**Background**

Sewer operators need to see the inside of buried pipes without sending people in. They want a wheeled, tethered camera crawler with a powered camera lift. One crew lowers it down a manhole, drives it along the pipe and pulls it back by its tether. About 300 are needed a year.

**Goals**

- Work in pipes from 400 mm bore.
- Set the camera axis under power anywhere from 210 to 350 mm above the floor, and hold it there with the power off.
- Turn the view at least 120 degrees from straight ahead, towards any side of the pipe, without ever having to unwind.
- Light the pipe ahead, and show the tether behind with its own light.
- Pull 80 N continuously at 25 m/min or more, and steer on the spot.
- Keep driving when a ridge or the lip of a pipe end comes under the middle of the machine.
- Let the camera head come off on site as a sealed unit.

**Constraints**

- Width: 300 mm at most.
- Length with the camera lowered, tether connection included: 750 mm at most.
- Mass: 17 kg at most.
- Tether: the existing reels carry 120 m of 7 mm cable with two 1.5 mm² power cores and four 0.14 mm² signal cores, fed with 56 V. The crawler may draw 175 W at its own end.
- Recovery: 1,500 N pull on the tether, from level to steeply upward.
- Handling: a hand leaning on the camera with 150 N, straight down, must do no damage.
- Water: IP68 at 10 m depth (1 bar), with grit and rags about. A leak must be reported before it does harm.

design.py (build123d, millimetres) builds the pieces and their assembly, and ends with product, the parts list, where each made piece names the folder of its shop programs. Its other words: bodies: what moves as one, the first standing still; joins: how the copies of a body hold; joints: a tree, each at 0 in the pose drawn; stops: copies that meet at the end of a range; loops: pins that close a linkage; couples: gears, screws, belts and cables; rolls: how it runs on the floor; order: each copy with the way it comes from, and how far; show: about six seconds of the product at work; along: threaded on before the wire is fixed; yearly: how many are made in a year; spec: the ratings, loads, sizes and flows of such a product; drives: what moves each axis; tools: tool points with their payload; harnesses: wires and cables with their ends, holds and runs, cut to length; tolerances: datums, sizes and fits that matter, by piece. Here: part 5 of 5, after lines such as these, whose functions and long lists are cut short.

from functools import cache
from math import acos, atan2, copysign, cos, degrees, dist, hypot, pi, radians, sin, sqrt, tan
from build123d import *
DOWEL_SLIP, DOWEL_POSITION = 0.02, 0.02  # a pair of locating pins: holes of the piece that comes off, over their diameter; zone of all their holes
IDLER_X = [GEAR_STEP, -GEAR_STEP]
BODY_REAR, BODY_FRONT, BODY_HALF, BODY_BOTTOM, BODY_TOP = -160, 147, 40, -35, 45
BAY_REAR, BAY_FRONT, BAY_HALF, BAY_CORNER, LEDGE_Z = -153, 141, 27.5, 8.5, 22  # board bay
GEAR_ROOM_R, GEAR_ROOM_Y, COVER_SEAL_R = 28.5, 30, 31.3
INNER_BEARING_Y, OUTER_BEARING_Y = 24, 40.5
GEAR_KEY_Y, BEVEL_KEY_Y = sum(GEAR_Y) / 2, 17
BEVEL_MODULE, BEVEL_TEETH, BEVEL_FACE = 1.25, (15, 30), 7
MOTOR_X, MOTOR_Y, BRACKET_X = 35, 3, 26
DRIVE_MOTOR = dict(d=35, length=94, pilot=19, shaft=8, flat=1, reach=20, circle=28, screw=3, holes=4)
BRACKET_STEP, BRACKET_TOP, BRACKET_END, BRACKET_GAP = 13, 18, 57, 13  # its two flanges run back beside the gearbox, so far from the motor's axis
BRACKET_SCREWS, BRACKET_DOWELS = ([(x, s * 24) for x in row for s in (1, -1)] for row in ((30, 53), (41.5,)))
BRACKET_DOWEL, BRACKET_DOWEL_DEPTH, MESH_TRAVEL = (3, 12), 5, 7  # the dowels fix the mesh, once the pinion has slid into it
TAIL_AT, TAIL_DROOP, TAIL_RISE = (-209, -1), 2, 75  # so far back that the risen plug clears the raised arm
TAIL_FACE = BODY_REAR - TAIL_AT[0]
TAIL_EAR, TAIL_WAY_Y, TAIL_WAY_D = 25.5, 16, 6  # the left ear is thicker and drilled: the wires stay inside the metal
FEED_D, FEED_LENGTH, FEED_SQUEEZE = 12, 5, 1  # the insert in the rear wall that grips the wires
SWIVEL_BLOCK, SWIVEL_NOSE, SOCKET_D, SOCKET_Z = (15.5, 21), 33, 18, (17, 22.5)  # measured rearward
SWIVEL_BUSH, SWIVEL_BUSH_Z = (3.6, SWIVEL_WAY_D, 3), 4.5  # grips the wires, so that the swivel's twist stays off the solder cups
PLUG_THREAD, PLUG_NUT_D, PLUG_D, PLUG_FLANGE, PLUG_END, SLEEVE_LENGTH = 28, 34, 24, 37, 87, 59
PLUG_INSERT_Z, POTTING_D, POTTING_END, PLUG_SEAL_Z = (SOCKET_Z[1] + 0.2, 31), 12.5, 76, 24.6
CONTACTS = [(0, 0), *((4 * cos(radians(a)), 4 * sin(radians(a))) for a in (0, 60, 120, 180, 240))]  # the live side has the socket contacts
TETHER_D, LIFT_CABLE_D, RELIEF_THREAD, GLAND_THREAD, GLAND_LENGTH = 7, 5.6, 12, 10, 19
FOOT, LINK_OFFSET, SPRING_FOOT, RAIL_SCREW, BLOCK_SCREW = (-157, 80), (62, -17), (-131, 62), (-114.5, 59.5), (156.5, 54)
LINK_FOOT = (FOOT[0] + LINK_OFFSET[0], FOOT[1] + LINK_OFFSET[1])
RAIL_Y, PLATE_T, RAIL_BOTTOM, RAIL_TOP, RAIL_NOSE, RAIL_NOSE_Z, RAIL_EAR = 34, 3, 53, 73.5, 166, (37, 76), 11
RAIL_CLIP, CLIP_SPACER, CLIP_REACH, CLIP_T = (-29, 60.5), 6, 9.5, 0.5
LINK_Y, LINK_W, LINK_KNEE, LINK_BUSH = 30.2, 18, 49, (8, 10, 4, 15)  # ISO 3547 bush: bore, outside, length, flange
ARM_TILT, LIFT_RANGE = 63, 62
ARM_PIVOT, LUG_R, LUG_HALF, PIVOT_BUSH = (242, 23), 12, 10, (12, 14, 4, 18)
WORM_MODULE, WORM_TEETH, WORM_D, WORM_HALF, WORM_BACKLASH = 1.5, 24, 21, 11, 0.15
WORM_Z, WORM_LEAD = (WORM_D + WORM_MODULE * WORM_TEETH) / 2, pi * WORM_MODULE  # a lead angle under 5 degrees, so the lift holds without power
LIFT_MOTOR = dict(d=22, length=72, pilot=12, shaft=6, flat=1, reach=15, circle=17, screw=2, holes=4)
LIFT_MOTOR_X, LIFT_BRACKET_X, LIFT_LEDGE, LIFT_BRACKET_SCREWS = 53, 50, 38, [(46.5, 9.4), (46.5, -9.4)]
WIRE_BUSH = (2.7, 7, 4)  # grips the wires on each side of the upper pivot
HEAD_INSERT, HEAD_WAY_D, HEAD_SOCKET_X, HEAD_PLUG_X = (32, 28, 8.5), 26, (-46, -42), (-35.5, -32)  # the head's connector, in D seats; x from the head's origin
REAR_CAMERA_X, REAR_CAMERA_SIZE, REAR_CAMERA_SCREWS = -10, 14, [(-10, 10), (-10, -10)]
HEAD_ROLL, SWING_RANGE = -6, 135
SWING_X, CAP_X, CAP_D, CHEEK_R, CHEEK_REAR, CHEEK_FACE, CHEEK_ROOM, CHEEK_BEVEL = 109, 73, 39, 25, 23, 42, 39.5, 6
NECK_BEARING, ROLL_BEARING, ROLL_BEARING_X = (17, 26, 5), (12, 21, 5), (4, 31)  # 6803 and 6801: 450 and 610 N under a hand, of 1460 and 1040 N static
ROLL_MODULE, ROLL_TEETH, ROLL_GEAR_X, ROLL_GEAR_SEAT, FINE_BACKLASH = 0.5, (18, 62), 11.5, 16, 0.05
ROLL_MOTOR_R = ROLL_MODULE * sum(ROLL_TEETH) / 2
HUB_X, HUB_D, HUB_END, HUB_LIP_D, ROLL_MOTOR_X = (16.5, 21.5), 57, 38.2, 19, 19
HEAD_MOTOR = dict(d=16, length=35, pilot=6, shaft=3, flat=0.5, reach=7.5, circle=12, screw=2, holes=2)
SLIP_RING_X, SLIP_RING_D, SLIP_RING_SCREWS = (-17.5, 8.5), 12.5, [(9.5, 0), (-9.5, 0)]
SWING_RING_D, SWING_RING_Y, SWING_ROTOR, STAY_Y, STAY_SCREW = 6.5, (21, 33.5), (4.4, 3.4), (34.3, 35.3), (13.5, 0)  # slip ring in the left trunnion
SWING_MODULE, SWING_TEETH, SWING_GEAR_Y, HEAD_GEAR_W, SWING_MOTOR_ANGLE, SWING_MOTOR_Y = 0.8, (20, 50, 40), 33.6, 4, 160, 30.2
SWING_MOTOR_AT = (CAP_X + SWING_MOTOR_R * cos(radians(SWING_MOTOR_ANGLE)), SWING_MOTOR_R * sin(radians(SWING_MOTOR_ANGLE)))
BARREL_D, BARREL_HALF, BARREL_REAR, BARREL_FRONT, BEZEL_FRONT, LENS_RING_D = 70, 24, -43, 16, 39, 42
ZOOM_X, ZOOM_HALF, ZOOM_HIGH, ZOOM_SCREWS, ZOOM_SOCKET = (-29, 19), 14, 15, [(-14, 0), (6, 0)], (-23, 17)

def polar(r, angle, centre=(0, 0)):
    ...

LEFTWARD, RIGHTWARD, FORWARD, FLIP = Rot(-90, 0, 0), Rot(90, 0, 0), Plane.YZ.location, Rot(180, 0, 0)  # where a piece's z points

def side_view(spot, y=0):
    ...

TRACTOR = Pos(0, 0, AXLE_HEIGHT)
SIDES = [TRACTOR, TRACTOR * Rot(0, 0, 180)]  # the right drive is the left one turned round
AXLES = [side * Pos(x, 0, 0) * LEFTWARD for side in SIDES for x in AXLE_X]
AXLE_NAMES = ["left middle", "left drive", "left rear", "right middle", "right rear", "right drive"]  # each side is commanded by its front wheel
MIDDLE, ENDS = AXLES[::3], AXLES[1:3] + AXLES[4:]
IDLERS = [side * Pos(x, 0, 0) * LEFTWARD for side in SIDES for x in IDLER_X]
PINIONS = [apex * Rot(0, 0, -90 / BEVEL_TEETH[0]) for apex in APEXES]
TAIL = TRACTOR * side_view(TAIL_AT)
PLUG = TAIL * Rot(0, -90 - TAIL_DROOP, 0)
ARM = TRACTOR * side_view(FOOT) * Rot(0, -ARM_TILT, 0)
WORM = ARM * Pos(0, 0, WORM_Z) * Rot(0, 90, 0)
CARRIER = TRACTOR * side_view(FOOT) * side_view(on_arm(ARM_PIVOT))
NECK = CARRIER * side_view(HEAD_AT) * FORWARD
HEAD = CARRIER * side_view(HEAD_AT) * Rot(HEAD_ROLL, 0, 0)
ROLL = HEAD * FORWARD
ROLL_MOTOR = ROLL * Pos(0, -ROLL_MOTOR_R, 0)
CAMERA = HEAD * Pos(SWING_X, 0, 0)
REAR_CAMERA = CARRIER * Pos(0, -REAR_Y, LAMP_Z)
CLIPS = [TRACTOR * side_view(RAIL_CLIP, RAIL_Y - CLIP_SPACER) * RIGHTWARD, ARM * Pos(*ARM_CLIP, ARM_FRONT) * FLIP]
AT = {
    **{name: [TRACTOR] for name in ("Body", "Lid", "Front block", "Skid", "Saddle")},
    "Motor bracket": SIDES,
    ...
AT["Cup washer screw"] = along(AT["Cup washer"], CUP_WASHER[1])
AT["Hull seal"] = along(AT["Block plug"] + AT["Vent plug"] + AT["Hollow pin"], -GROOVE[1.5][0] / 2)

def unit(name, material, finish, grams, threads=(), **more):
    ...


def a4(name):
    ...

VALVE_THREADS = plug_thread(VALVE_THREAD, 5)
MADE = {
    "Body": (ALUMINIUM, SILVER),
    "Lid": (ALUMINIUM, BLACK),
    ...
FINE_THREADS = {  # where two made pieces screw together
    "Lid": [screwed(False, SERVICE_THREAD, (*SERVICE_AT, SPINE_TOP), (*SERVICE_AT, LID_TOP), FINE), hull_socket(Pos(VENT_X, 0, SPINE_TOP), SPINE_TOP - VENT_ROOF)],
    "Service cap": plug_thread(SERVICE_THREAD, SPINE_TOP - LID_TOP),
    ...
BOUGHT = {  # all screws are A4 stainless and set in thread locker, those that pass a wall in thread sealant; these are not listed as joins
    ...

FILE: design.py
    "Socket insert": unit("sealed connector insert with a key flat, 6 pins, 7 A 250 V", "PBT-GF30", "black plastic", 5),
    "Plug insert": unit("sealed connector insert with a key flat, 6 recessed socket contacts, 7 A 250 V", "PBT-GF30", "black plastic", 3.5),
    "Head plug": unit("sealed connector insert 32 mm, 6 pins, 7 A 250 V", "PBT-GF30", "black plastic", 5),
    "Head socket": unit("connector insert 32 mm, 6 recessed socket contacts, 7 A 250 V", "PBT-GF30", "black plastic", 8),
    "Sealing insert": unit("rubber sealing grommet 12 x 6 for six wires", "rubber NBR", "black rubber", 0.6),
    "Wire bush": unit("rubber wire grommet 7 x 4 for a 2.7 mm bundle", "rubber NBR", "black rubber", 0.2),
    "Swivel bush": unit("rubber wire grommet 6.5 x 3 for a 3.6 mm bundle", "rubber NBR", "black rubber", 0.1),
    "Body fill valve": unit("gas fill valve M8 x 1 with rubber cap", "brass", "dark grey plastic", 6, VALVE_THREADS),
    "Fill valve": unit("gas fill valve M8 x 1 with slotted cap", "stainless steel 304", "stainless steel", 5, VALVE_THREADS),
    "Cable clip": unit("P-clip for 5.6 mm cable, 9 wide", "stainless steel 304", "stainless steel", 2),
    "Clip spacer": unit("spacer sleeve 3.2 x 7 x 6", "stainless steel 304", "stainless steel", 1.2),
    "Stud sleeve": unit("spacer sleeve 5.3 x 8 x 9", "stainless steel 304", "stainless steel", 2),
    "Lid seal": unit("O-ring 221 x 2 NBR 70, laid in its groove", "rubber NBR", "black rubber", 2.7),
    "Gear cover seal": unit("O-ring 202 x 2 NBR 70, laid in its groove", "rubber NBR", "black rubber", 2.5),
    "Arm seal": unit("O-ring 137 x 1.5 NBR 70, laid in its groove", "rubber NBR", "black rubber", 1.0),
    "Side cover seal": unit("O-ring 47 x 1.5 NBR 70, laid in its groove", "rubber NBR", "black rubber", 0.3),
    "Lamp seal": unit("O-ring 74 x 1.5 NBR 70, laid in its groove", "rubber NBR", "black rubber", 0.5),
    "Cheek seal": unit("O-ring 81 x 1.5 NBR 70, laid in its groove", "rubber NBR", "black rubber", 0.6),
    "Bezel seal": unit("O-ring 55 x 1 NBR 70, laid in its groove", "rubber NBR", "black rubber", 0.2),
    "Service cap seal": {"bought": "ORING 30x1.5"},
    "Window seal": {"bought": "ORING 30x1.5"},
    "Port seal": {"bought": "ORING 28x2"},
    "Plug seal": {"bought": "ORING 16x1"},
    "Hull seal": {"bought": "ORING 12x1.5"},
    "Tail seal": {"bought": "ORING 16x1.5"},
    "Swivel seal": {"bought": "ORING 9.5x1"},
    "Lock seal": {"bought": "ORING 8.5x1"},
    "Foot shaft seal": {"bought": "ORING 11.5x1.5"},
    "Foot cover seal": {"bought": "ORING 39.5x1.5"},
    "Worm plug seal": {"bought": "ORING 26x1"},
    "Inlet seal": {"bought": "ORING 14x1.5"},
    "Pivot seal": {"bought": "ORING 10.5x1"},
    "Deck seal": {"bought": "ORING 40x1.5"},
    "Lamp glass seal": {"bought": "ORING 16x1.5"},
    "LED glass seal": {"bought": "ORING 10.5x1"},
    "Neck seal": {"bought": "ORING 36.5x2"},
    "Trunnion seal": {"bought": "ORING 9.5x1.5"},
    "Cap seal": {"bought": "ORING 8x1"},
    "Collar seal": {"bought": "ORING 60x1"},
    "Stem seal": {"bought": "ORING 6x1"},
    "Gear cover screw": a4("ISO10642 M4x12"),
    "Bevel set screw": a4("ISO4026 M4x4"),
    "Drive motor screw": a4("ISO4762 M3x20"),
    "Bracket screw": a4("ISO4762 M3x10"),
    "Board screw": a4("ISO4762 M2.5x6"),
    "Lid screw": a4("ISO7380 M3x10"),
    "Rail clip screw": a4("ISO7380 M3x10"),
    "Wheel screw": a4("ISO4762 M6x20"),
    "Disc screw": a4("ISO7380 M5x16"),
    "Cup washer screw": a4("ISO10642 M6x16"),
    "Tail screw": a4("ISO4762 M4x16"),
    "Block screw": a4("ISO4762 M5x25"),
    "Skid screw": a4("ISO4762 M4x12"),
    "Saddle screw": a4("ISO4762 M5x16"),
    "Rail screw": a4("ISO7380 M4x12"),
    "Pivot screw": a4("ISO7380 M4x25"),
    "Stud screw": a4("ISO4762 M5x12"),
    "Arm clip screw": a4("ISO7380 M3x5"),
    "Spring screw": a4("ISO7380 M4x14"),
    "Link pin screw": a4("ISO10642 M4x16"),
    "Foot cover screw": a4("ISO10642 M2.5x8"),
    "Side cover screw": a4("ISO10642 M2.5x8"),
    "Lamp screw": a4("ISO10642 M2.5x8"),
    "Coupling screw": a4("ISO4026 M3x4"),
    "Motor screw": a4("ISO10642 M2x6"),
    "Lock plate screw": a4("ISO10642 M2x6"),
    "Lift bracket screw": a4("ISO4762 M2.5x8"),
    "Hub screw": a4("ISO4762 M2.5x10"),
    "Arm lid screw": a4("ISO10642 M2x8"),
    "Inlet screw": a4("ISO4762 M2.5x20"),
    "Lug plug": a4("ISO4026 M8x6"),
    "Deck screw": a4("ISO7380 M4x10"),
    "Purge screw": a4("ISO7380 M3x4"),
    "Rear camera screw": a4("ISO4762 M2x6"),
    "Slip ring screw": a4("ISO4762 M2.5x6"),
    "Stay screw": a4("ISO4762 M2x6"),
    "Small board screw": a4("ISO4762 M2x6"),
    "LED board screw": a4("ISO4762 M2x4"),
    "Zoom screw": a4("ISO4762 M2x5"),
    "Trunnion screw": a4("ISO4762 M3x20"),
    "Cheek screw": a4("ISO4762 M2x6"),
    "Collar screw": a4("ISO4026 M3x8"),
    "Cap screw": a4("ISO10642 M3x16"),
    "Bezel screw": a4("ISO10642 M2.5x30"),
}
PIECES = {name: {"folder": name.lower().replace(" ", "_"), "material": material, "finish": finish, **({"threads": FINE_THREADS[name]} if name in FINE_THREADS else {})}
          for name, (material, finish) in MADE.items()} | BOUGHT


# ================================================================ bodies, joins and joints
def each(*names):
    return [f"{name}-{k + 1}" for name in names for k in range(len(AT[name]))]


def nth(k, *names):
    return [f"{name}-{k}" for name in names]


def point(frame, x=0, y=0, z=0):
    return [round(v, 3) for v in (frame * Pos(x, y, z)).position]


def way(frame, x=0, y=0, z=0):
    return [round(v, 6) for v in (frame * Pos(x, y, z)).position - frame.position]


def hinge(name, base, moves, frame, axis=(0, 0, 1), **more):
    return {"name": name, "type": "hinge", "on": base, "moves": moves, "at": point(frame), "axis": way(frame, *axis), **more}


def pairs(how, name, *hosts):
    """Joins the copies of a piece to their hosts in turn."""
    return [[copy, hosts[k % len(hosts)], how] for k, copy in enumerate(each(name))]


Y = (0, 1, 0)
BODIES = {
    "tractor": ["Body-1"],
    "arm": each("Arm", "Arm lid", "Arm seal", "Arm lid screw", "Foot cover", "Foot cover seal", "Foot cover screw", "Foot bush", "Worm bearing", "Worm plug", "Worm plug seal",
                "Lift motor", "Lift bracket", "Lift bracket screw", "Lift board", "Inlet block", "Inlet seal", "Inlet screw", "Lug plug", "Pivot bush", "Arm clip screw", "Spring screw")
    + each("Motor screw")[:4] + each("Board screw")[12:14] + each("Spring sleeve") + nth(2, "Gland", "Cable clip") + ["Wire bush-1"],
    "worm": each("Worm shaft", "Worm", "Worm key", "Worm bearing inner", "Coupling", "Coupling screw", "Lift motor shaft"),
    "carrier": each("Carrier", "Side cover", "Side cover seal", "Side cover screw", "Pivot pin", "Hollow pin", "Pivot seal", "Link pin", "Link pin screw", "Clock pin", "Head socket",
                    "Lock screw", "Lock seal", "Deck seal", "Deck screw", "Lamp base", "Lamp housing", "Lamp seal", "Lamp screw", "Purge screw", "Lamp ring", "Lamp glass",
                    "Lamp glass seal", "Lamp board", "Lamp lens", "Rear camera", "Rear camera screw", "Neck", "Neck seal", "Head plug", "Roll gear", "Neck bearing inner",
                    "Roll bearing inner", "Retaining ring", "Slip ring", "Slip ring screw", "Roll tolerance ring", "Rear lamp board", "Rear lamp lens")
    + each("Board screw")[14:] + each("Small board screw")[2:] + each("Lock plate screw")[:4] + ["Lock plate-1", "Fill valve-1", "Wire bush-2", "Hull seal-4"],
    "fork": each("Fork", "Stop pin", "Collar", "Collar guard", "Collar screw", "Collar seal", "Roll seal", "Roll hub", "Hub screw", "Neck bearing", "Roll bearing", "Roll motor",
                 "Ring driver", "Slip ring rotor", "Swing motor", "Swing bearing", "Swing slip ring rotor", "Rotor stay", "Stay screw", "Head board", "Cheek cover",
                 "Valve cheek cover", "Cheek seal", "Cheek screw", "Cheek cap", "Cap seal", "Cap screw")
    + each("Motor screw")[4:] + each("Small board screw")[:2] + each("Stem seal")[:2] + ["Fill valve-2"],
    "roll pinion": each("Roll pinion", "Roll motor shaft"),
    "swing pinion": each("Swing pinion", "Swing motor shaft"),
    "swing idler": each("Swing idler"),
    "camera": each("Barrel", "Bezel", "Bezel seal", "Bezel screw", "Lens ring", "Window", "Window seal", "LED lens", "LED board", "Zoom camera", "Zoom bracket", "Zoom screw",
                   "Drive trunnion", "Swing tolerance ring", "Swing gear", "Trunnion screw", "Hollow trunnion", "Trunnion seal", "Swing bearing inner", "Swing slip ring",
                   "Heat pad", "Home magnet", "LED board screw", "LED glass", "LED glass seal", "Face plate") + ["Stem seal-3"],
    "tail": each("Swivel", "Swivel bush", "Socket insert", "Plug insert", "Plug shell", "Plug seal", "Plug nut", "Strain relief"),
}
JOINTS = [
    hinge("lift", "tractor", "arm", ARM, Y, range=[0, LIFT_RANGE]),  # measured by the lift board's tilt sensor against the tractor's inclinometer
    hinge("level", "arm", "carrier", CARRIER, Y, range=[-LIFT_RANGE, 0]),
    hinge("head roll", "carrier", "fork", ROLL * Pos(0, 0, ROLL_BEARING_X[1])),
    hinge("head swing", "fork", "camera", CAMERA, Y, range=[-SWING_RANGE, SWING_RANGE]),  # counted by the motor's encoder, zeroed whenever the magnet passes the Hall switch
    hinge("tether swivel", "tractor", "tail", TAIL, Y, range=[0, TAIL_DROOP + TAIL_RISE], holds_by="load"),  # rises when the crawler hangs on its tether, with the lift up or down
    hinge("worm", "arm", "worm", WORM),
    hinge("roll pinion", "fork", "roll pinion", ROLL_MOTOR * Pos(0, 0, ROLL_MOTOR_X)),
    hinge("swing idler", "fork", "swing idler", HEAD * Pos(CAP_X, -SWING_GEAR_Y, 0), Y),
    hinge("swing pinion", "fork", "swing pinion", HEAD * side_view(SWING_MOTOR_AT, -SWING_MOTOR_Y), Y),
]
COUPLES = [
    {"follows": "worm", "drive": "lift", "ratio": WORM_TEETH, "between": ["Worm-1", "Worm wheel-1"]},
    {"follows": "roll pinion", "drive": "head roll", "ratio": ROLL_TEETH[1] / ROLL_TEETH[0], "between": ["Roll pinion-1", "Roll gear-1"]},
    {"follows": "swing idler", "drive": "head swing", "ratio": -SWING_TEETH[2] / SWING_TEETH[1], "between": ["Swing idler-1", "Swing gear-1"]},
    {"follows": "swing pinion", "drive": "swing idler", "ratio": -SWING_TEETH[1] / SWING_TEETH[0], "between": ["Swing pinion-1", "Swing idler-1"]},
]
DRIVES = [  # the worm holds the lift without power; the wheel motors brake by being shorted
    {"joint": "lift", "by": each("Lift motor", "Lift motor shaft"), "rated": 12, "peak": 18, "speed": 10},
    {"joint": "head roll", "by": each("Roll motor", "Roll motor shaft"), "rated": 1, "peak": 1.4, "speed": 45},
    {"joint": "head swing", "by": each("Swing motor", "Swing motor shaft"), "rated": 0.6, "peak": 0.8, "speed": 39},
]
LOOPS, ROAD_WHEELS = [], []
for n, hand in ((1, "left"), (2, "right")):
    middle = 3 * n - 2
    for k in range(middle, middle + 3):
        name = AXLE_NAMES[k - 1]
        BODIES[name] = nth(k, "Axle gear", "Axle key", "Shim ring", "Axle bearing inner", "Cover bearing inner", "Grit washer")
        JOINTS.append(hinge(name, "tractor", name, Pos(*point(AXLES[k - 1], z=OUTER_BEARING_Y)), Y))
        if k == middle:
            BODIES[name] += nth(n, "Middle axle", "Bevel wheel", "Bevel set screw", "Small rim", "Small tyre", "Cup washer", "Cup washer screw") + nth(n + 6, "Axle key", "Shim ring")
            continue
        end = k - n
        BODIES[name] += nth(end, "End axle", "Wheel spacer", "Wheel screw", "Rim", "Tyre", "Hub disc") + each("Disc screw")[3 * end - 3:3 * end]
        BODIES[f"{name} idler"] = nth(end, "Idler gear", "Needle bearing")
        JOINTS.append(hinge(f"{name} idler", "tractor", f"{name} idler", Pos(*point(IDLERS[end - 1], z=GEAR_KEY_Y)), Y))
        train = [(f"{hand} middle", f"Axle gear-{middle}"), (f"{name} idler", f"Idler gear-{end}"), (name, f"Axle gear-{k}")]
        if name == f"{hand} drive":
            train.reverse()
            ROAD_WHEELS.append([name, f"Tyre-{end}"])
        COUPLES += [{"follows": b[0], "drive": a[0], "ratio": -1, "between": [b[1], a[1]]} for a, b in zip(train, train[1:])]
    BODIES[f"{hand} motor"] = nth(n, "Drive motor shaft", "Bevel pinion", "Pinion bearing inner")
    BODIES[f"{hand} link"] = nth(n, "Link", "Link bush") + nth(n + 2, "Link bush")
    BODIES[f"{hand} spring rod"], BODIES[f"{hand} spring"] = nth(n, "Gas spring rod"), nth(n, "Gas spring")
    rod, link_y = AT["Gas spring rod"][n - 1], (LINK_Y + PLATE_T / 2) * (3 - 2 * n)
    JOINTS += [hinge(f"{hand} motor", "tractor", f"{hand} motor", Pos(*point(PINIONS[n - 1], z=MOTOR_X)), (1, 0, 0)),
               hinge(f"{hand} link", "tractor", f"{hand} link", TRACTOR * side_view(LINK_FOOT, link_y), Y, range=[0, LIFT_RANGE]),
               hinge(f"{hand} spring eye", "tractor", f"{hand} spring rod", rod, Y, range=[0, 60]),
               {"name": f"{hand} spring", "type": "slide", "on": f"{hand} spring rod", "moves": f"{hand} spring", "at": point(rod, z=60), "axis": way(rod, z=1), "range": [-33, 0]}]
    LOOPS += [{"between": [f"{hand} link", "carrier"], "at": point(CARRIER * side_view(LINK_OFFSET, link_y)), "axis": Y},
              {"between": [f"{hand} spring", "arm"], "at": point(AT["Gas spring"][n - 1]), "axis": Y}]
    COUPLES.append({"follows": f"{hand} motor", "drive": f"{hand} middle", "ratio": -BEVEL_TEETH[1] / BEVEL_TEETH[0], "between": nth(n, "Bevel pinion", "Bevel wheel")})
    DRIVES.append({"joint": f"{hand} drive", "by": nth(n, "Drive motor", "Drive motor shaft"), "rated": 3.5, "peak": 7, "speed": 408})

COVERS = 3 * ["Gear cover-1"] + 3 * ["Gear cover-2"]
SHAFTS = ["Middle axle-1", "End axle-1", "End axle-2", "Middle axle-2", "End axle-3", "End axle-4"]
JOINS = [  # inner rings on k5 shafts, and lip seals and bushes, which are sold oversize, are drawn at their nominal size
    *pairs("press", "Axle bearing inner", *SHAFTS),
    *pairs("press", "Cover bearing inner", *SHAFTS),
    *pairs("press", "Axle seal", *COVERS),
    *pairs("press", "Gas seal", *COVERS),
    *pairs("press", "Pinion bearing inner", *each("Bevel pinion")),
    *pairs("glue", "Pinion bearing", *each("Motor bracket")),
    *pairs("glue", "Bevel pinion", *each("Drive motor shaft")),  # the D carries the torque; retaining compound fills its play
    *pairs("press", "Idler pin", "Body-1"),
    *pairs("press", "Block dowel", "Body-1"),
    *pairs("press", "Bracket dowel", "Body-1"),
    *pairs("press", "Needle bearing", *each("Idler gear")),
    *pairs("overmould", "Tyre", *each("Rim")),
    *pairs("overmould", "Small tyre", *each("Small rim")),
    *pairs("glue", "Swivel pin", "Tail fork-1"),  # thread locker
    *pairs("press", "Swivel tube", "Tail fork-1"),  # pressed in wet with retaining compound, which seals it
    *pairs("glue", "Lug plug", "Arm-1"),  # thread sealant
    *pairs("glue", "Socket insert", "Swivel-1"),  # its solder cups are potted in the swivel's bore; the resin is not drawn
    *pairs("glue", "Plug insert", "Plug shell-1"),  # potted with the tether's aramid, which takes the pull; the resin is not drawn
    *pairs("glue", "Head socket", "Carrier-1"),
    *pairs("glue", "Head plug", "Neck-1"),
    *pairs("press", "Link bush", *each("Link")),
    *pairs("press", "Foot bush", *each("Foot cover")),
    *pairs("press", "Pivot bush", "Arm-1"),
    *pairs("press", "Wire bush", "Arm-1", "Hollow pin-1"),
    *pairs("press", "Swivel bush", "Swivel-1"),
    ["Worm bearing-1", "Arm-1", "press"],  # the other slides into the worm plug, which shuts it in
    *pairs("press", "Worm bearing inner", "Worm shaft-1"),
    *pairs("press", "Lift tolerance ring", "Foot shaft-1"),
    *pairs("press", "Worm wheel", "Lift tolerance ring-1"),  # a sprung grip that slips above the drive's peak
    *pairs("press", "Collar guard", "Collar-1"),
    *pairs("press", "Neck bearing", "Collar-1"),
    *pairs("press", "Neck bearing inner", "Neck-1"),
    *pairs("press", "Roll tolerance ring", "Neck-1"),
    *pairs("press", "Roll gear", "Roll tolerance ring-1"),  # a sprung grip that slips above the drive's peak
    *pairs("press", "Swing tolerance ring", "Drive trunnion-1"),
    *pairs("press", "Swing gear", "Swing tolerance ring-1"),  # a sprung grip that slips above the drive's peak
    *pairs("press", "Stop pin", "Fork-1"),
    *pairs("press", "Roll bearing", "Roll hub-1"),
    *pairs("press", "Roll bearing inner", "Neck-1"),
    *pairs("glue", "Roll pinion", "Roll motor shaft-1"),
    *pairs("press", "Ring driver", "Roll hub-1"),
    *pairs("glue", "Slip ring rotor", "Ring driver-1"),
    *pairs("glue", "Swing pinion", "Swing motor shaft-1"),
    *pairs("press", "Swing bearing", "Fork-1"),
    *pairs("press", "Swing bearing inner", "Hollow trunnion-1", "Drive trunnion-1"),
    *pairs("press", "Hollow trunnion", "Barrel-1"),  # pressed in wet with retaining compound, which seals it
    *pairs("glue", "LED lens", "LED board-1"),
    *pairs("glue", "Lamp lens", "Lamp board-1"),
    *pairs("glue", "Rear lamp lens", "Rear lamp board-1"),
    *pairs("glue", "Swing slip ring", "Hollow trunnion-1"),
    *pairs("glue", "Home magnet", "Barrel-1"),
]


# ================================================================ order of assembly
def put(copies, direction, travel):
    return {"put": copies, "from": list(direction), "travel": travel}


def fit(name, travel, *which, mate=None):
    """Brings copies in from their own +z side (from the -z side, if travel is negative), one step for each way."""
    ways = {}
    for k in which or range(1, len(AT[name]) + 1):
        ways.setdefault(tuple(way(AT[name][k - 1], z=copysign(1, travel))), []).extend(nth(k, name, mate) if mate else nth(k, name))
    return [put(copies, direction, abs(travel)) for direction, copies in ways.items()]


def bearing(name, travel, *which):
    return fit(name, travel, *which, mate=f"{name} inner")


def group(name, first, steps, direction=None, travel=None, path=None, **more):
    built = {"group": name, "steps": [{"put": first}, *steps]}
    return [built, {"put": [f"@{name}"], "path": path} if path else put([f"@{name}"], direction, travel) | more]


def drive_steps(n):
    side, middle, steps = SIDES[n - 1], 3 * n - 2, []
    for k in range(middle, middle + 3):
        key_way = way(AXLES[k - 1], y=1)
        stack = [put(nth(k, "Axle key"), key_way, 8), *fit("Axle gear", -35, k), *fit("Shim ring", -25, k), *bearing("Axle bearing", -25, k), *bearing("Cover bearing", 30, k)]
        if k == middle:
            stack += [*fit("Shim ring", -20, n + 6), put(nth(n + 6, "Axle key"), key_way, 8)]
        steps += group(f"{AXLE_NAMES[k - 1]} axle", nth(n, "Middle axle") if k == middle else nth(k - n, "End axle"), stack, way(side, y=1), 40)
    steps += [{"put": nth(n, "Bevel wheel"), "path": [way(side, y=-14), [0, 0, 80]]}, *fit("Bevel set screw", 50, n), *fit("Idler pin", 25, 2 * n - 1, 2 * n)]
    for k in (2 * n - 1, 2 * n):
        steps += group(f"idler {k}", nth(k, "Idler gear"), fit("Needle bearing", 12, k), way(side, y=1), 40)
    three = range(middle, middle + 3)
    steps += fit("Gear cover seal", 30, n)
    steps += group(f"gear cover {n}", nth(n, "Gear cover"), [*fit("Axle seal", 10, *three), *fit("Gas seal", 12, *three)], way(side, y=1), 35)
    return steps + fit("Gear cover screw", 15, *range(12 * n - 11, 12 * n + 1))


def motor_steps(n):
    inward, four = way(SIDES[n - 1], x=-1), range(4 * n - 3, 4 * n + 1)
    steps = [put(nth(n, "Motor bracket"), inward, 25), *fit("Drive motor screw", 24, *four),
             *group(f"pinion {n}", nth(n, "Bevel pinion"), bearing("Pinion bearing", 12, n), inward, 22)]
    return [*group(f"drive motor {n}", nth(n, "Drive motor", "Drive motor shaft"), steps, path=[way(SIDES[n - 1], x=MESH_TRAVEL), [0, 0, 80]]),
            *fit("Bracket dowel", 80, 2 * n - 1, 2 * n), *fit("Bracket screw", 80, *four)]


def sealed_plug(name, copy, seal):
    return group(name, [copy], fit("Hull seal", -8, seal), way(AT["Hull seal"][seal - 1], z=1), 10)


def linkage_steps(n):
    """Link and gas spring of one side, on sleeves that stand in the saddle's pilots."""
    out = way(SIDES[n - 1], y=1)
    return [*fit("Link sleeve", 14, n), *group(f"link {n}", nth(n, "Link"), fit("Link bush", 8, n, n + 2), out, 20),
            *group(f"gas spring {n}", nth(n, "Gas spring", "Gas spring rod"), [*fit("Rod sleeve", -14, n), *fit("Spring sleeve", -12, n)], out, 25)]


def rail_screws(n):
    return [*fit("Rail screw", 15, n), *fit("Pivot screw", 30, 2 * n - 1, 2 * n), *fit("Cup washer", 8, n + 2), *fit("Cup washer screw", 20, n + 2)]


def cheek_screws(n):
    return [*fit("Cheek screw", 16, *range(3 * n - 2, 3 * n + 1)), *fit("Cap seal", 6, n), *fit("Cheek cap", 15, n), *fit("Cap screw", 20, n)]


def wheel_steps(k):
    out = way(ENDS[k - 1], z=1)
    return [*fit("Wheel spacer", 15, k), *fit("Wheel screw", 80, k), *group(f"wheel {k}", nth(k, "Rim"), fit("Tyre", 75, k), out, 70), *fit("Hub disc", 15, k),
            *fit("Disc screw", 30, *range(3 * k - 2, 3 * k + 1))]


ABOVE, AHEAD, BEHIND, LEFT, RIGHT = (0, 0, 1), (1, 0, 0), (-1, 0, 0), (0, 1, 0), (0, -1, 0)
HEAD_LEFT, HEAD_RIGHT = way(HEAD, y=1), way(HEAD, y=-1)
UNDER_GLAND = [[0, 0, 4], [-30, 0, 0], [0, 0, 40]]
ORDER = [
    {"put": ["Body-1"]},
    *drive_steps(1), *drive_steps(2), *motor_steps(1), *motor_steps(2),
    # tail, front block, boards, lid
    *fit("Sealing insert", -10), *group("tail fork", ["Tail fork-1"], fit("Tail seal", 6), BEHIND, 20), *fit("Tail screw", 20),
    *group("swivel", ["Swivel-1"], [*fit("Swivel bush", 30), *group("wired tail insert", ["Socket insert-1"], [], way(PLUG, z=1), 18)], way(PLUG, z=1), 35),
    *fit("Swivel pin", 15),
    *group("swivel tube", ["Swivel tube-1"], fit("Swivel seal", -6), LEFT, 25), *sealed_plug("tail plug", "Block plug-2", 2),
    *fit("Block dowel", 10), *fit("Port seal", 10),
    *group("front block", ["Front block-1"], [*fit("Gland", 10, 1), *fit("Body fill valve", 10)], AHEAD, 30), *fit("Block screw", 35),
    put(["Skid-1"], AHEAD, 20), *fit("Skid screw", 20),
    put(each("Power board", "Motor board", "Control board"), ABOVE, 60), *fit("Board screw", 40, *range(1, 13)),
    {"put": ["Lid seal-1"], "path": UNDER_GLAND}, *group("lid", ["Lid-1"], [*fit("Lock plate", 10, 2), *fit("Lock plate screw", 10, 5, 6, 7, 8)], path=UNDER_GLAND),
    *fit("Lid screw", 15), *fit("Service cap seal", 8), *fit("Service cap", 10), *fit("Saddle", 20), *fit("Saddle screw", 25),
    *sealed_plug("vent", "Vent plug-1", 3),
    # the right side of the lift, whose rail then takes the arm's foot shaft
    *linkage_steps(2), put(["Right rail-1"], RIGHT, 20), *rail_screws(2),
    # arm
    *group("arm", ["Arm-1"], [
        *fit("Pivot bush", 10), *fit("Lug plug", 8), *bearing("Worm bearing", -50, 1),
        *group("foot shaft", ["Foot shaft-1"], [*fit("Lift tolerance ring", 50), *fit("Worm wheel", 55), *fit("Foot shaft seal", 20)], RIGHT, 65),
        *group("left foot cover", ["Foot cover-1"], [*fit("Foot bush", 15, 1), *fit("Foot cover seal", -8, 1)], LEFT, 25),
        *group("right foot cover", ["Foot cover-2"], [*fit("Foot bush", 15, 2), *fit("Foot cover seal", -8, 2)], RIGHT, 25),
        *fit("Foot cover screw", 12),
        *group("worm", ["Worm shaft-1"], [put(["Worm key-1"], LEFT, 6), *fit("Worm", -35), *bearing("Worm bearing", 10, 2)], way(WORM, z=-1), 70, lead=WORM_LEAD, at=point(WORM)),
        *group("worm plug", ["Worm plug-1"], fit("Worm plug seal", 6), way(WORM, z=-1), 15),
        {"put": ["Coupling-1"], "path": [way(ARM, x=12), way(ARM, z=35)]},
        *group("lift motor", each("Lift motor", "Lift motor shaft"), [put(["Lift bracket-1"], way(ARM, x=-1), 20), *fit("Motor screw", 15, 1, 2, 3, 4)], path=[way(ARM, x=11), way(ARM, z=40)]),
        *fit("Lift bracket screw", 20), *fit("Coupling screw", 20), *fit("Lift board", 35), *fit("Board screw", 35, 13, 14), *fit("Inlet seal", 8),
        *group("inlet", ["Inlet block-1"], fit("Gland", 10, 2), way(ARM, z=-1), 20), *fit("Inlet screw", 25),
    ], LEFT, 80),
    *fit("Spring screw", 18, 2),
    # the left side, then the carrier
    *linkage_steps(1), *fit("Spring screw", 18, 1),
    *group("left rail", ["Left rail-1"], [*fit("Clip spacer", 8), *fit("Cable clip", 8, 1), *fit("Rail clip screw", 14), *fit("Stud sleeve", 10), *fit("Stud screw", 15)], LEFT, 30),
    *rail_screws(1), put(["Carrier-1"], way(ARM, x=1), 50),
    *group("hollow pin", ["Hollow pin-1"], [*fit("Hull seal", -16, 4), *fit("Pivot seal", -8, 1)], LEFT, 30), *group("pivot pin", ["Pivot pin-1"], fit("Pivot seal", -8, 2), RIGHT, 30),
    *fit("Wire bush", 7), *fit("Link pin", 10), *fit("Link pin screw", 20),
    *fit("Cable clip", 10, 2), *fit("Arm clip screw", 10),
    # lamp base, then the covers over the wiring
    *fit("Fill valve", 10, 1), *fit("Lock plate", 10, 1), *fit("Lock plate screw", 10, 1, 2, 3, 4), *fit("Clock pin", 10),
    *group("wired head socket", ["Head socket-1"], [], AHEAD, 45), *fit("Deck seal", 8),
    *group("lamp base", ["Lamp base-1"], [*fit("Lamp board", 25), *fit("Board screw", 25, 15, 16), *fit("Lamp lens", 10), *fit("Rear camera", 20), *fit("Rear camera screw", 20),
                                          *fit("Rear lamp board", 20), *fit("Small board screw", 20, 3, 4), *fit("Rear lamp lens", 10)], ABOVE, 20),
    *fit("Deck screw", 35),
    put(["Side cover seal-1"], LEFT, 8), put(["Side cover-1"], LEFT, 8), *fit("Side cover screw", 12),
    *fit("Arm seal", 8), *fit("Arm lid", 10), *fit("Arm lid screw", 12), *sealed_plug("block plug", "Block plug-1", 1),
    *group("lamp housing", ["Lamp housing-1"], [*fit("Lamp glass seal", 10), *fit("Lamp glass", 10), *fit("Lamp ring", 8), *fit("Purge screw", 8), *fit("Lamp seal", -5)], ABOVE, 35),
    *fit("Lamp screw", 12),
    # the head, which plugs in as a sealed unit
    *group("head", ["Fork-1"], [
        *fit("Swing motor", -80, mate="Swing motor shaft"), *fit("Motor screw", 10, 7, 8), *fit("Swing pinion", 8), *fit("Stop pin", 10),
        *group("barrel", ["Barrel-1"], [*fit("Home magnet", 6), *fit("Stem seal", 6, 3)], AHEAD, 80),
        *group("left trunnion", ["Hollow trunnion-1"], [*bearing("Swing bearing", -16, 1), *fit("Trunnion seal", -10, 1)], HEAD_LEFT, 20),
        *group("right trunnion", ["Drive trunnion-1"], [*bearing("Swing bearing", -16, 2), *fit("Trunnion seal", -10, 2), *fit("Swing tolerance ring", 8), *fit("Swing gear", 8)],
               HEAD_RIGHT, 20),
        *fit("Trunnion screw", 25), *fit("Swing slip ring", 18, mate="Swing slip ring rotor"), *fit("Rotor stay", 8), *fit("Stay screw", 10),
        *group("zoom block", ["Zoom camera-1"], [put(["Zoom bracket-1"], way(HEAD, z=-1), 10), *fit("Zoom screw", 8, 1, 2)], AHEAD, 60),
        *fit("Zoom screw", 20, 3, 4), *fit("Bezel seal", 20),
        *group("bezel", ["Bezel-1"], [*fit("Heat pad", -20), *fit("LED board", -20), *fit("LED board screw", 22), *fit("LED lens", 14), *fit("LED glass seal", 6), *fit("LED glass", 6),
                                      *fit("Window seal", 10), *fit("Window", 10), *fit("Face plate", 8), *fit("Lens ring", 8)], AHEAD, 25),
        *fit("Bezel screw", 35),
        *group("neck", ["Collar-1"], [  # held by the collar, so that pressing the ring driver into the hub spares the bearings
            *fit("Roll seal", -8), *bearing("Neck bearing", 30), *fit("Collar guard", -10), *fit("Collar seal", 12), put(["Neck-1"], BEHIND, 40),
            *fit("Retaining ring", 30), *fit("Roll tolerance ring", 28), *fit("Roll gear", 28),
            *group("roll hub", ["Roll hub-1"], [*bearing("Roll bearing", -22), *fit("Roll motor", -30, mate="Roll motor shaft"), *fit("Motor screw", 10, 5, 6),
                                                *fit("Roll pinion", -8)], AHEAD, 30),
            *fit("Hub screw", 20), *fit("Ring driver", 35), *fit("Slip ring", -60, mate="Slip ring rotor"), *fit("Slip ring screw", 30), *fit("Head plug", -12),
            *fit("Neck seal", -34, 2), *fit("Neck seal", -30, 1),
        ], BEHIND, 45),
        *fit("Collar screw", 12), *fit("Stem seal", 12, 2), *fit("Swing idler", 10), *fit("Cheek seal", 10, 2), put(["Cheek cover-1"], HEAD_RIGHT, 15), *cheek_screws(2),
        *fit("Head board", 10), *fit("Small board screw", 10, 1, 2), *fit("Stem seal", 12, 1), *fit("Cheek seal", 10, 1),
        put(["Valve cheek cover-1"], HEAD_LEFT, 15), *cheek_screws(1), *fit("Fill valve", 10, 2),
    ], AHEAD, 45),
    *group("lock screw", ["Lock screw-1"], fit("Lock seal", -14), ABOVE, 18),
    # wheels and tether
    *fit("Grit washer", 15),
    *group("left small wheel", ["Small rim-1"], fit("Small tyre", 25, 1), LEFT, 25), *group("right small wheel", ["Small rim-2"], fit("Small tyre", 25, 2), RIGHT, 25),
    *fit("Cup washer", 8, 1, 2), *fit("Cup washer screw", 20, 1, 2), *[step for k in range(1, 5) for step in wheel_steps(k)],
    *group("tether plug", ["Plug shell-1"], [*fit("Plug nut", 70), *fit("Strain relief", 12), *fit("Plug insert", -20), *fit("Plug seal", -12)], way(PLUG, z=1), 20),
]

# ================================================================ wiring
SIGNALS = ["BUS_A", "BUS_B", "VIDEO", "VIDEO_RETURN"]
TETHER_PINS, TRUNK_PINS = ["TETHER_56V", "GND", *SIGNALS[:2], "LINE_A", "LINE_B"], ["+24V", "GND", *SIGNALS]
HEAD_PINS = ["HEAD_VIDEO" if net == "VIDEO" else net for net in TRUNK_PINS]
DRIVE_PINS = ["+3V3", "GND", *(f"{side}_{line}" for side in ("LEFT", "RIGHT") for line in ("IN1", "IN2", "A", "B"))]
ZOOM_PINS, LED_PINS, REAR_PINS = ["+12V", "GND", "VIDEO", "VIDEO_RETURN", "ZOOM_TX", "ZOOM_RX"], ["LED_A", "LED_K"], ["+5V", "GND", "REAR_VIDEO"]
REAR_LAMP_PINS = ["+24V", "GND", "REAR_DIM"]


def motor_pins(name):
    return [f"{name}_M1", f"{name}_M2", "+3V3", "GND", f"{name}_A", f"{name}_B"]


def socket(name, ref, **more):
    return {"board": f"{name} board-1", "ref": ref, **more}


def wire_end(copy, by, frame, at, out, row, pitch=1.2):
    return {"on": copy, "by": by, "at": point(frame, *at), "out": way(frame, *out), "row": way(frame, *row), "pitch": pitch}


def round_end(copy, by, frame, z, out, spots):
    return {"on": copy, "by": by, "at": point(frame, z=z), "out": way(frame, z=out), "pins": {str(k): point(frame, *spot, z) for k, spot in enumerate(spots, 1)}}


def grip(by, frame, at, direction, **more):
    return {"by": by, "at": point(frame, *at), "along": way(frame, *direction), **more}


def wire_bush(k):
    return grip(f"Wire bush-{k}", AT["Wire bush"][k - 1], (0, 0, WIRE_BUSH[2] / 2), ABOVE)


def led_along(frame, *spots):
    return [point(frame, *spot) for spot in spots]


def wires(nets, first, second, amps, heavy, light=None, start=1):
    """Pin to pin; the first two carry the current."""
    return [[net, f"{first}.{k + start}", f"{second}.{k + 1}", f"AWG{heavy if k < 2 else light or heavy} silicone {COLOURS[k]}", amps if k < 2 else 0.05] for k, net in enumerate(nets)]


def cores(nets, amps, section):
    return [[net, str(k + 1), str(k + 1), COLOURS[k] + f" {section} mm2" * (k < 2), amps if k < 2 else 0.05] for k, net in enumerate(nets)]


def link(name, after, first, second, run, nets, amps, *gauges, holds=None):
    return {"name": name, "after": after, "ends": {"a": first, "b": second}, "holds": holds or {}, "runs": [{"via": ["a", *run, "b"], "cover": "twisted"}],
            "wires": wires(nets, "a", "b", amps, *gauges)}


COLOURS = ["red", "black", "yellow", "green", "white", "blue", "orange", "grey", "violet", "brown"]
RING_LEADS, SWING_LEADS = ([polar(1.3, 360 * k / ways) for k in range(ways)] for ways in (6, 8))
ARM_IS_ON = {"after": "Arm clip screw-1"}
CLIP_EYE = (0, CLIP_REACH, LIFT_CABLE_D / 2 + CLIP_T)
# Rails. 56 V, 3.8 A: from the reel through the tether, fused 6.3 A on the power board; the stop button on the reel cuts it, and with it every drive.
#   120 m of 1.5 mm2 cores, 2.8 ohm, leave 45 V at rated pull with everything on (173 W); only the tether's last 0.2 m is drawn
#   The motor board caps its intake at 133 W, so the whole stays within 175 W: at peak torque the wheels run at under half speed.
#   Under 44 V it lowers its current limit as well.
#   36 V, 3.4 A: motor board converter, for the wheel motors. 24 V, 1.6 A: power board converter, fused 2 A, along the trunk to all other boards;
#   it is fused again, 1.25 A, on the lift board, for the finer wires beyond.
#   12 V, 0.5 A: head board, for the zoom camera and head motors. 5 V, 0.15 A: lamp board, for the rear camera. 3.3 V: on each board, for logic and encoders.
# Wheel motors and their encoders: the motor board's DRV8870 bridges (3.3 A), by their own leads; read by the control board over "Drive signals".
# Lift motor and encoder: the lift board's DRV8870 (1 A). Roll and swing motors and encoders: the head board's DRV8848 (0.17 A). No axis has a brake coil.
# Leak warning: a pressure sensor in each gas-filled room, on the control board (tractor), the lift board (arm, carrier and lamp module) and the head board.
# Inclinometer: on the control board. Lift's angle: tilt sensor on the lift board.
# Roll's home: tilt sensor on the head board. Swing's home: Hall switch on the head board. All three lie beyond the tolerance rings, so a slip loses nothing.
# The trunk carries 24 V, the RS-485 pair and the video pair: power board, control board, lift cable, lift board, upper pivot, lamp board, head connector,
#   slip ring, head board. On the power board a 75:100 ohm transformer balances the video and parts it from the supply's ground.
HARNESSES = [
    {"name": "Tether", "after": "Strain relief-1",
     "ends": {"plug": round_end("Plug insert-1", "solder", PLUG, PLUG_INSERT_Z[1], 1, CONTACTS),
              "reel": {"by": "open", "body": "tail", "at": point(PLUG, -19, 0, 253), "out": way(PLUG, 0.3, 0, -1)}},
     "holds": {name: grip("Strain relief-1", PLUG, (0, 0, PLUG_END + z), ABOVE, after="Plug insert-1") for name, z in (("gland", 8), ("guard", SLEEVE_LENGTH - 3))},
     "runs": [["plug", 62, "gland", 48, "guard", 112, "reel"]],
     "cables": [{"kind": "2x1.5 + 4x0.14 screened twisted-pair PUR tether cable with aramid, orange", "d": TETHER_D, "from": "plug", "to": "reel", "cores": cores(TETHER_PINS, 3.8, 1.5)}]},

    {"name": "Tail", "after": "Socket insert-1",
     "ends": {"a": round_end("Socket insert-1", "solder", PLUG, SOCKET_Z[0], -1, CONTACTS), "b": socket("Power", "J1", fitted_in_place=True, after="Power board-1")},
     "holds": {"bush": grip("Swivel bush-1", PLUG, (0, 0, SWIVEL_BUSH_Z + SWIVEL_BUSH[2] / 2), (0, 0, -1), after="@swivel tube"),
               "seal": grip("Sealing insert-1", TAIL, (TAIL_FACE + FEED_LENGTH / 2, TAIL_WAY_Y, 0), AHEAD, after="@swivel tube")},  # one hole for each wire, drawn as one for all
     "runs": [["a", 11, "bush", 71, *led_along(TAIL, (-1.3, 1.3, 0), (0, 8, 0), (3, TAIL_WAY_Y - 0.5, 0), (10, TAIL_WAY_Y, 0), (30, TAIL_WAY_Y, 0)), "seal"],
              {"via": ["seal", 50, *led_along(TRACTOR, (-146, 13, 4), (-144, 4, 20)), "b"], "cover": "twisted"}],
     "wires": wires(TETHER_PINS, "a", "b", 3.8, 22, 28)},
    link("Motor supply", "Board screw-1", socket("Power", "J2"), socket("Motor", "J1"), [28, point(TRACTOR, -45, -13, 48)], ["+56V", "GND"], 2.9, 20),
    link("Body trunk", "Board screw-1", socket("Power", "J3"), socket("Control", "J1"), [125, *led_along(TRACTOR, (-40, 6, 42), (40, 6, 42))], TRUNK_PINS, 1.6, 24, 26),
    link("Drive signals", "Board screw-1", socket("Motor", "J2"), socket("Control", "J3"), [35, point(TRACTOR, 44, -8, 42)], DRIVE_PINS, 0.05, 28),
    link("Left motor", "Board screw-1", wire_end("Drive motor-1", "lead", SIDES[0], (MOTOR_X + DRIVE_MOTOR["length"], 8, 0), AHEAD, LEFT, 1.5), socket("Motor", "J3", keyed="red housing"),
         [85, *led_along(TRACTOR, (137, 14, 10), (134, 21, 30)), "wall", 95, *led_along(TRACTOR, (40, 22, 38), (22, 18, 43))], motor_pins("LEFT"), 1.7, 24, 28,
         holds={"wall": grip("tape", TRACTOR, (95, BAY_HALF - 1.8, 36), AHEAD, on="Body-1")}),
    link("Right motor", "Board screw-1", wire_end("Drive motor-2", "lead", SIDES[1], (MOTOR_X + DRIVE_MOTOR["length"], -6, 0), AHEAD, LEFT, 1.5), socket("Motor", "J4", keyed="white housing"),
         [85, *led_along(TRACTOR, (-138, 14, 10), (-134, 21, 30)), "wall", 95, *led_along(TRACTOR, (-40, 22, 38), (-22, 18, 43))], motor_pins("RIGHT"), 1.7, 24, 28,
         holds={"wall": grip("tape", TRACTOR, (-95, BAY_HALF - 1.8, 36), AHEAD, on="Body-1")}),
    {"name": "Lift cable", "after": "Board screw-1",
     "ends": {"body": socket("Control", "J2", fitted_in_place=True), "low": grip("strip", AT["Gland"][0], (0, 0, -6), ABOVE, on="Gland-1"),
              "high": grip("strip", AT["Gland"][1], (0, 0, -6), ABOVE, on="Gland-2", **ARM_IS_ON), "arm": socket("Lift", "J1", fitted_in_place=True, **ARM_IS_ON)},
     "holds": {"gland1": grip("Gland-1", AT["Gland"][0], (0, 0, 12), ABOVE), "gland2": grip("Gland-2", AT["Gland"][1], (0, 0, 12), ABOVE, **ARM_IS_ON),
               **{f"clip{k}": grip(f"Cable clip-{k}", clip, CLIP_EYE, AHEAD, **ARM_IS_ON) for k, clip in enumerate(CLIPS, 1)}},
     "runs": [{"via": ["body", 95, *led_along(TRACTOR, (127, 7, 40), (143, 5, 28), (157, 9, 30), (160, 11, 45), (159, 12, 63)), "low"], "cover": "sleeve"},
              ["low", 18, "gland1", 167, "clip1", 173, *led_along(TRACTOR, (-90, 8, 95), (-121, -10, 116)), "clip2", 81, point(ARM, 140, -15, 8), "gland2", 18, "high"],
              {"via": ["high", 60, *led_along(ARM, (204, 0, 9), (206, 2, 25), (201, 3, 40)), "arm"], "cover": "sleeve"}],
     "wires": wires(TRUNK_PINS, "body", "low", 1.6, 24, 26) + wires(TRUNK_PINS, "high", "arm", 1.6, 24, 26),
     # The loop crosses from the left rail to the arm's right edge, and folds to 19 mm radius; alloy strands bear 3 diameters in motion
     "cables": [{"kind": "6x0.25 twisted-pair PUR robot cable, high-flex copper alloy strands, rated for 17 mm moving radius", "d": LIFT_CABLE_D, "from": "low", "to": "high",
                 "cores": cores(TRUNK_PINS, 1.6, 0.25)}]},
    link("Lift motor", "Board screw-13", wire_end("Lift motor-1", "lead", ARM, (LIFT_MOTOR_X + LIFT_MOTOR["length"], 0, WORM_Z + 6), AHEAD, LEFT), socket("Lift", "J3"),
         [28, point(ARM, 138, 3, 40)], motor_pins("LIFT"), 0.7, 26, 28),
    link("Upper pivot", "Deck screw-1", socket("Lift", "J2", fitted_in_place=True), socket("Lamp", "J1", fitted_in_place=True),
         [55, *led_along(ARM, (195, -7, 43), (207, -5, 33)), "lug", 37, point(ARM, 238, 1, ARM_PIVOT[1]), point(CARRIER, y=10), "pin",
          105, *led_along(CARRIER, (5, 24, 1), (14, 23, 2), (25, 19, 4), (24, 8, 9), (22, 2, 24), (20, 2, 45), (15, 5, 53))], ["FUSED_24V>+24V", *TRUNK_PINS[1:]], 0.9, 28,
         holds={"lug": wire_bush(1), "pin": wire_bush(2)}),
    link("Rear camera", "Rear camera screw-1", wire_end("Rear camera-1", "lead", REAR_CAMERA, (REAR_CAMERA_X + 5, 0, 3), AHEAD, LEFT), socket("Lamp", "J3"), [30], REAR_PINS, 0.1, 28),
    link("Rear lamp", "Deck screw-1", socket("Lamp", "J4"), socket("Rear lamp", "J1"), [32], REAR_LAMP_PINS, 0.1, 28),
    link("Head socket", "Head socket-1", round_end("Head socket-1", "solder", NECK, HEAD_SOCKET_X[0], -1, CONTACTS), socket("Lamp", "J2", fitted_in_place=True, after="Deck screw-1"),
         [82, *led_along(CARRIER, (30, -2, 5), (23, -3, 13), (22, -2, 24), (20, -2, 45), (14, -5, 53))], HEAD_PINS, 0.65, 28),
    link("Slip ring, fixed side", "Slip ring screw-1", round_end("Slip ring-1", "lead", NECK, SLIP_RING_X[0] - 2, -1, RING_LEADS),
         round_end("Head plug-1", "solder", NECK, HEAD_PLUG_X[1], 1, CONTACTS), [32, point(NECK, 7, 4, -26)], HEAD_PINS, 0.65, 28),
    link("Slip ring, turning side", "Small board screw-1", round_end("Slip ring rotor-1", "lead", ROLL, SLIP_RING_X[1] + 6, 1, RING_LEADS),
         socket("Head", "J1", fitted_in_place=True), [80, *led_along(HEAD, (37, 0, 0), (43, 6, -4), (44, 17, -5), (44, 30, -5), (48, 36.5, -3))], TRUNK_PINS, 0.65, 28),
    link("Roll motor", "Small board screw-1", wire_end("Roll motor-1", "lead", HEAD, (47, HEAD_MOTOR["d"] / 2 - 0.3, -ROLL_MOTOR_R), LEFT, AHEAD, 1), socket("Head", "J2", keyed="blue mark"),
         [45, *led_along(HEAD, (47, 17, -13), (46, 30, -9), (50, 36, -8))], motor_pins("ROLL"), 0.13, 30),
    link("Swing motor", "Small board screw-1", wire_end("Swing motor-1", "lead", HEAD * side_view(SWING_MOTOR_AT), (0, HEAD_MOTOR["length"] - SWING_MOTOR_Y, 0), LEFT, ABOVE, 1),
         socket("Head", "J3", keyed="yellow mark"), [45, *led_along(HEAD, (45, 30, 9), (48, 36.5, 8))], motor_pins("SWING"), 0.13, 30),
    link("Swing slip ring, fork side", "Small board screw-1", round_end("Swing slip ring rotor-1", "lead", CAMERA * LEFTWARD, STAY_Y[1], 1, SWING_LEADS),
         socket("Head", "J4"), [20], ZOOM_PINS + LED_PINS, 0.25, 30),
    {"name": "Camera", "after": "Zoom screw-3",
     "ends": {"ring": round_end("Swing slip ring-1", "lead", CAMERA * LEFTWARD, SWING_RING_Y[0], -1, SWING_LEADS), "lamps": socket("LED", "J1", fitted_in_place=True),
              "zoom": {"on": "Zoom camera-1", "by": "JST SH 6", "at": point(CAMERA * side_view(ZOOM_SOCKET)), "out": AHEAD, "row": way(CAMERA, y=1), "fitted_in_place": True}},
     "runs": [["ring", 50, *led_along(CAMERA, (0, 16.5, 6), (-2, 11, 18), (-10, 2, 17)), "zoom"],
              ["ring", 52, *led_along(CAMERA, (0, 16.5, -6), (7, 17, -12), (12, 17, -4), (13, 17, 6)), "lamps"]],
     "wires": wires(ZOOM_PINS, "ring", "zoom", 0.25, 30) + wires(LED_PINS, "ring", "lamps", 0.67, 30, start=7)},
]


def pin_holes(*points):
    return {"features": [{"at": list(at), "size": "H7", "position": DOWEL_POSITION} for at in points]}


TOLERANCES = {
    "Body": pin_holes(*[(x, s * (GEAR_ROOM_Y - 3), 0) for x in IDLER_X for s in (1, -1)], *[(s * x, y, BRACKET_STEP - 3) for x, y in BRACKET_DOWELS for s in (1, -1)]),
    "Gear cover": pin_holes(*[(x, 0, BODY_HALF + 2) for x in IDLER_X]),
    "Motor bracket": pin_holes(*[(x, y, BRACKET_STEP + 2) for x, y in BRACKET_DOWELS]),
}

product = {
    "name": "Tethered six-wheel sewer camera crawler",
    "yearly": 300,
    "pieces": PIECES,
    "bodies": BODIES,
    "joins": JOINS,
    "joints": JOINTS,
    "loops": LOOPS,
    "couples": COUPLES,
    "stops": [{"joint": "tether swivel", "at": at, "between": ["Swivel-1", "Tail fork-1"]} for at in (0, TAIL_DROOP + TAIL_RISE)],
    "drives": DRIVES,
    "tools": [{"on": "Lens ring-1", "at": point(CAMERA, x=BEZEL_FRONT), "payload_kg": 0}],  # the head and lamp module are the whole payload
    "rolls": {"along": AHEAD, "wheels": ROAD_WHEELS},  # the rear wheels roll and pull too, geared 1:1 to the front ones
    "harnesses": HARNESSES,
    "tolerances": TOLERANCES,
    "order": ORDER,
    "show": [
        {"move": {"lift": LIFT_RANGE}, "seconds": 1.2},
        {"move": {"roll": 300}, "seconds": 1.5},
        {"move": {"lift": 0}, "seconds": 1.2},
        {"move": {"head swing": -90}, "seconds": 0.7},
        {"move": {"head roll": 360}, "seconds": 1.8},
        {"move": {"head swing": 45}, "seconds": 0.8},
    ],
    "spec": {
        "grams": 15900,
        "volts": 56, "watts": 175, "ip": 68,
        "loads": [{"on": "Plug shell-1", "newtons": 1500, "way": way(PLUG, z=1), "at": point(PLUG, z=PLUG_END)},  # the tether's rating
                  {"on": "Fork-1", "newtons": 150, "way": [0, 0, -1], "at": point(CAMERA)},  # a hand leaning on the head
                  {"in": "Body-1", "bar": 1}],  # 10 m of water, which presses from outside
    },
}
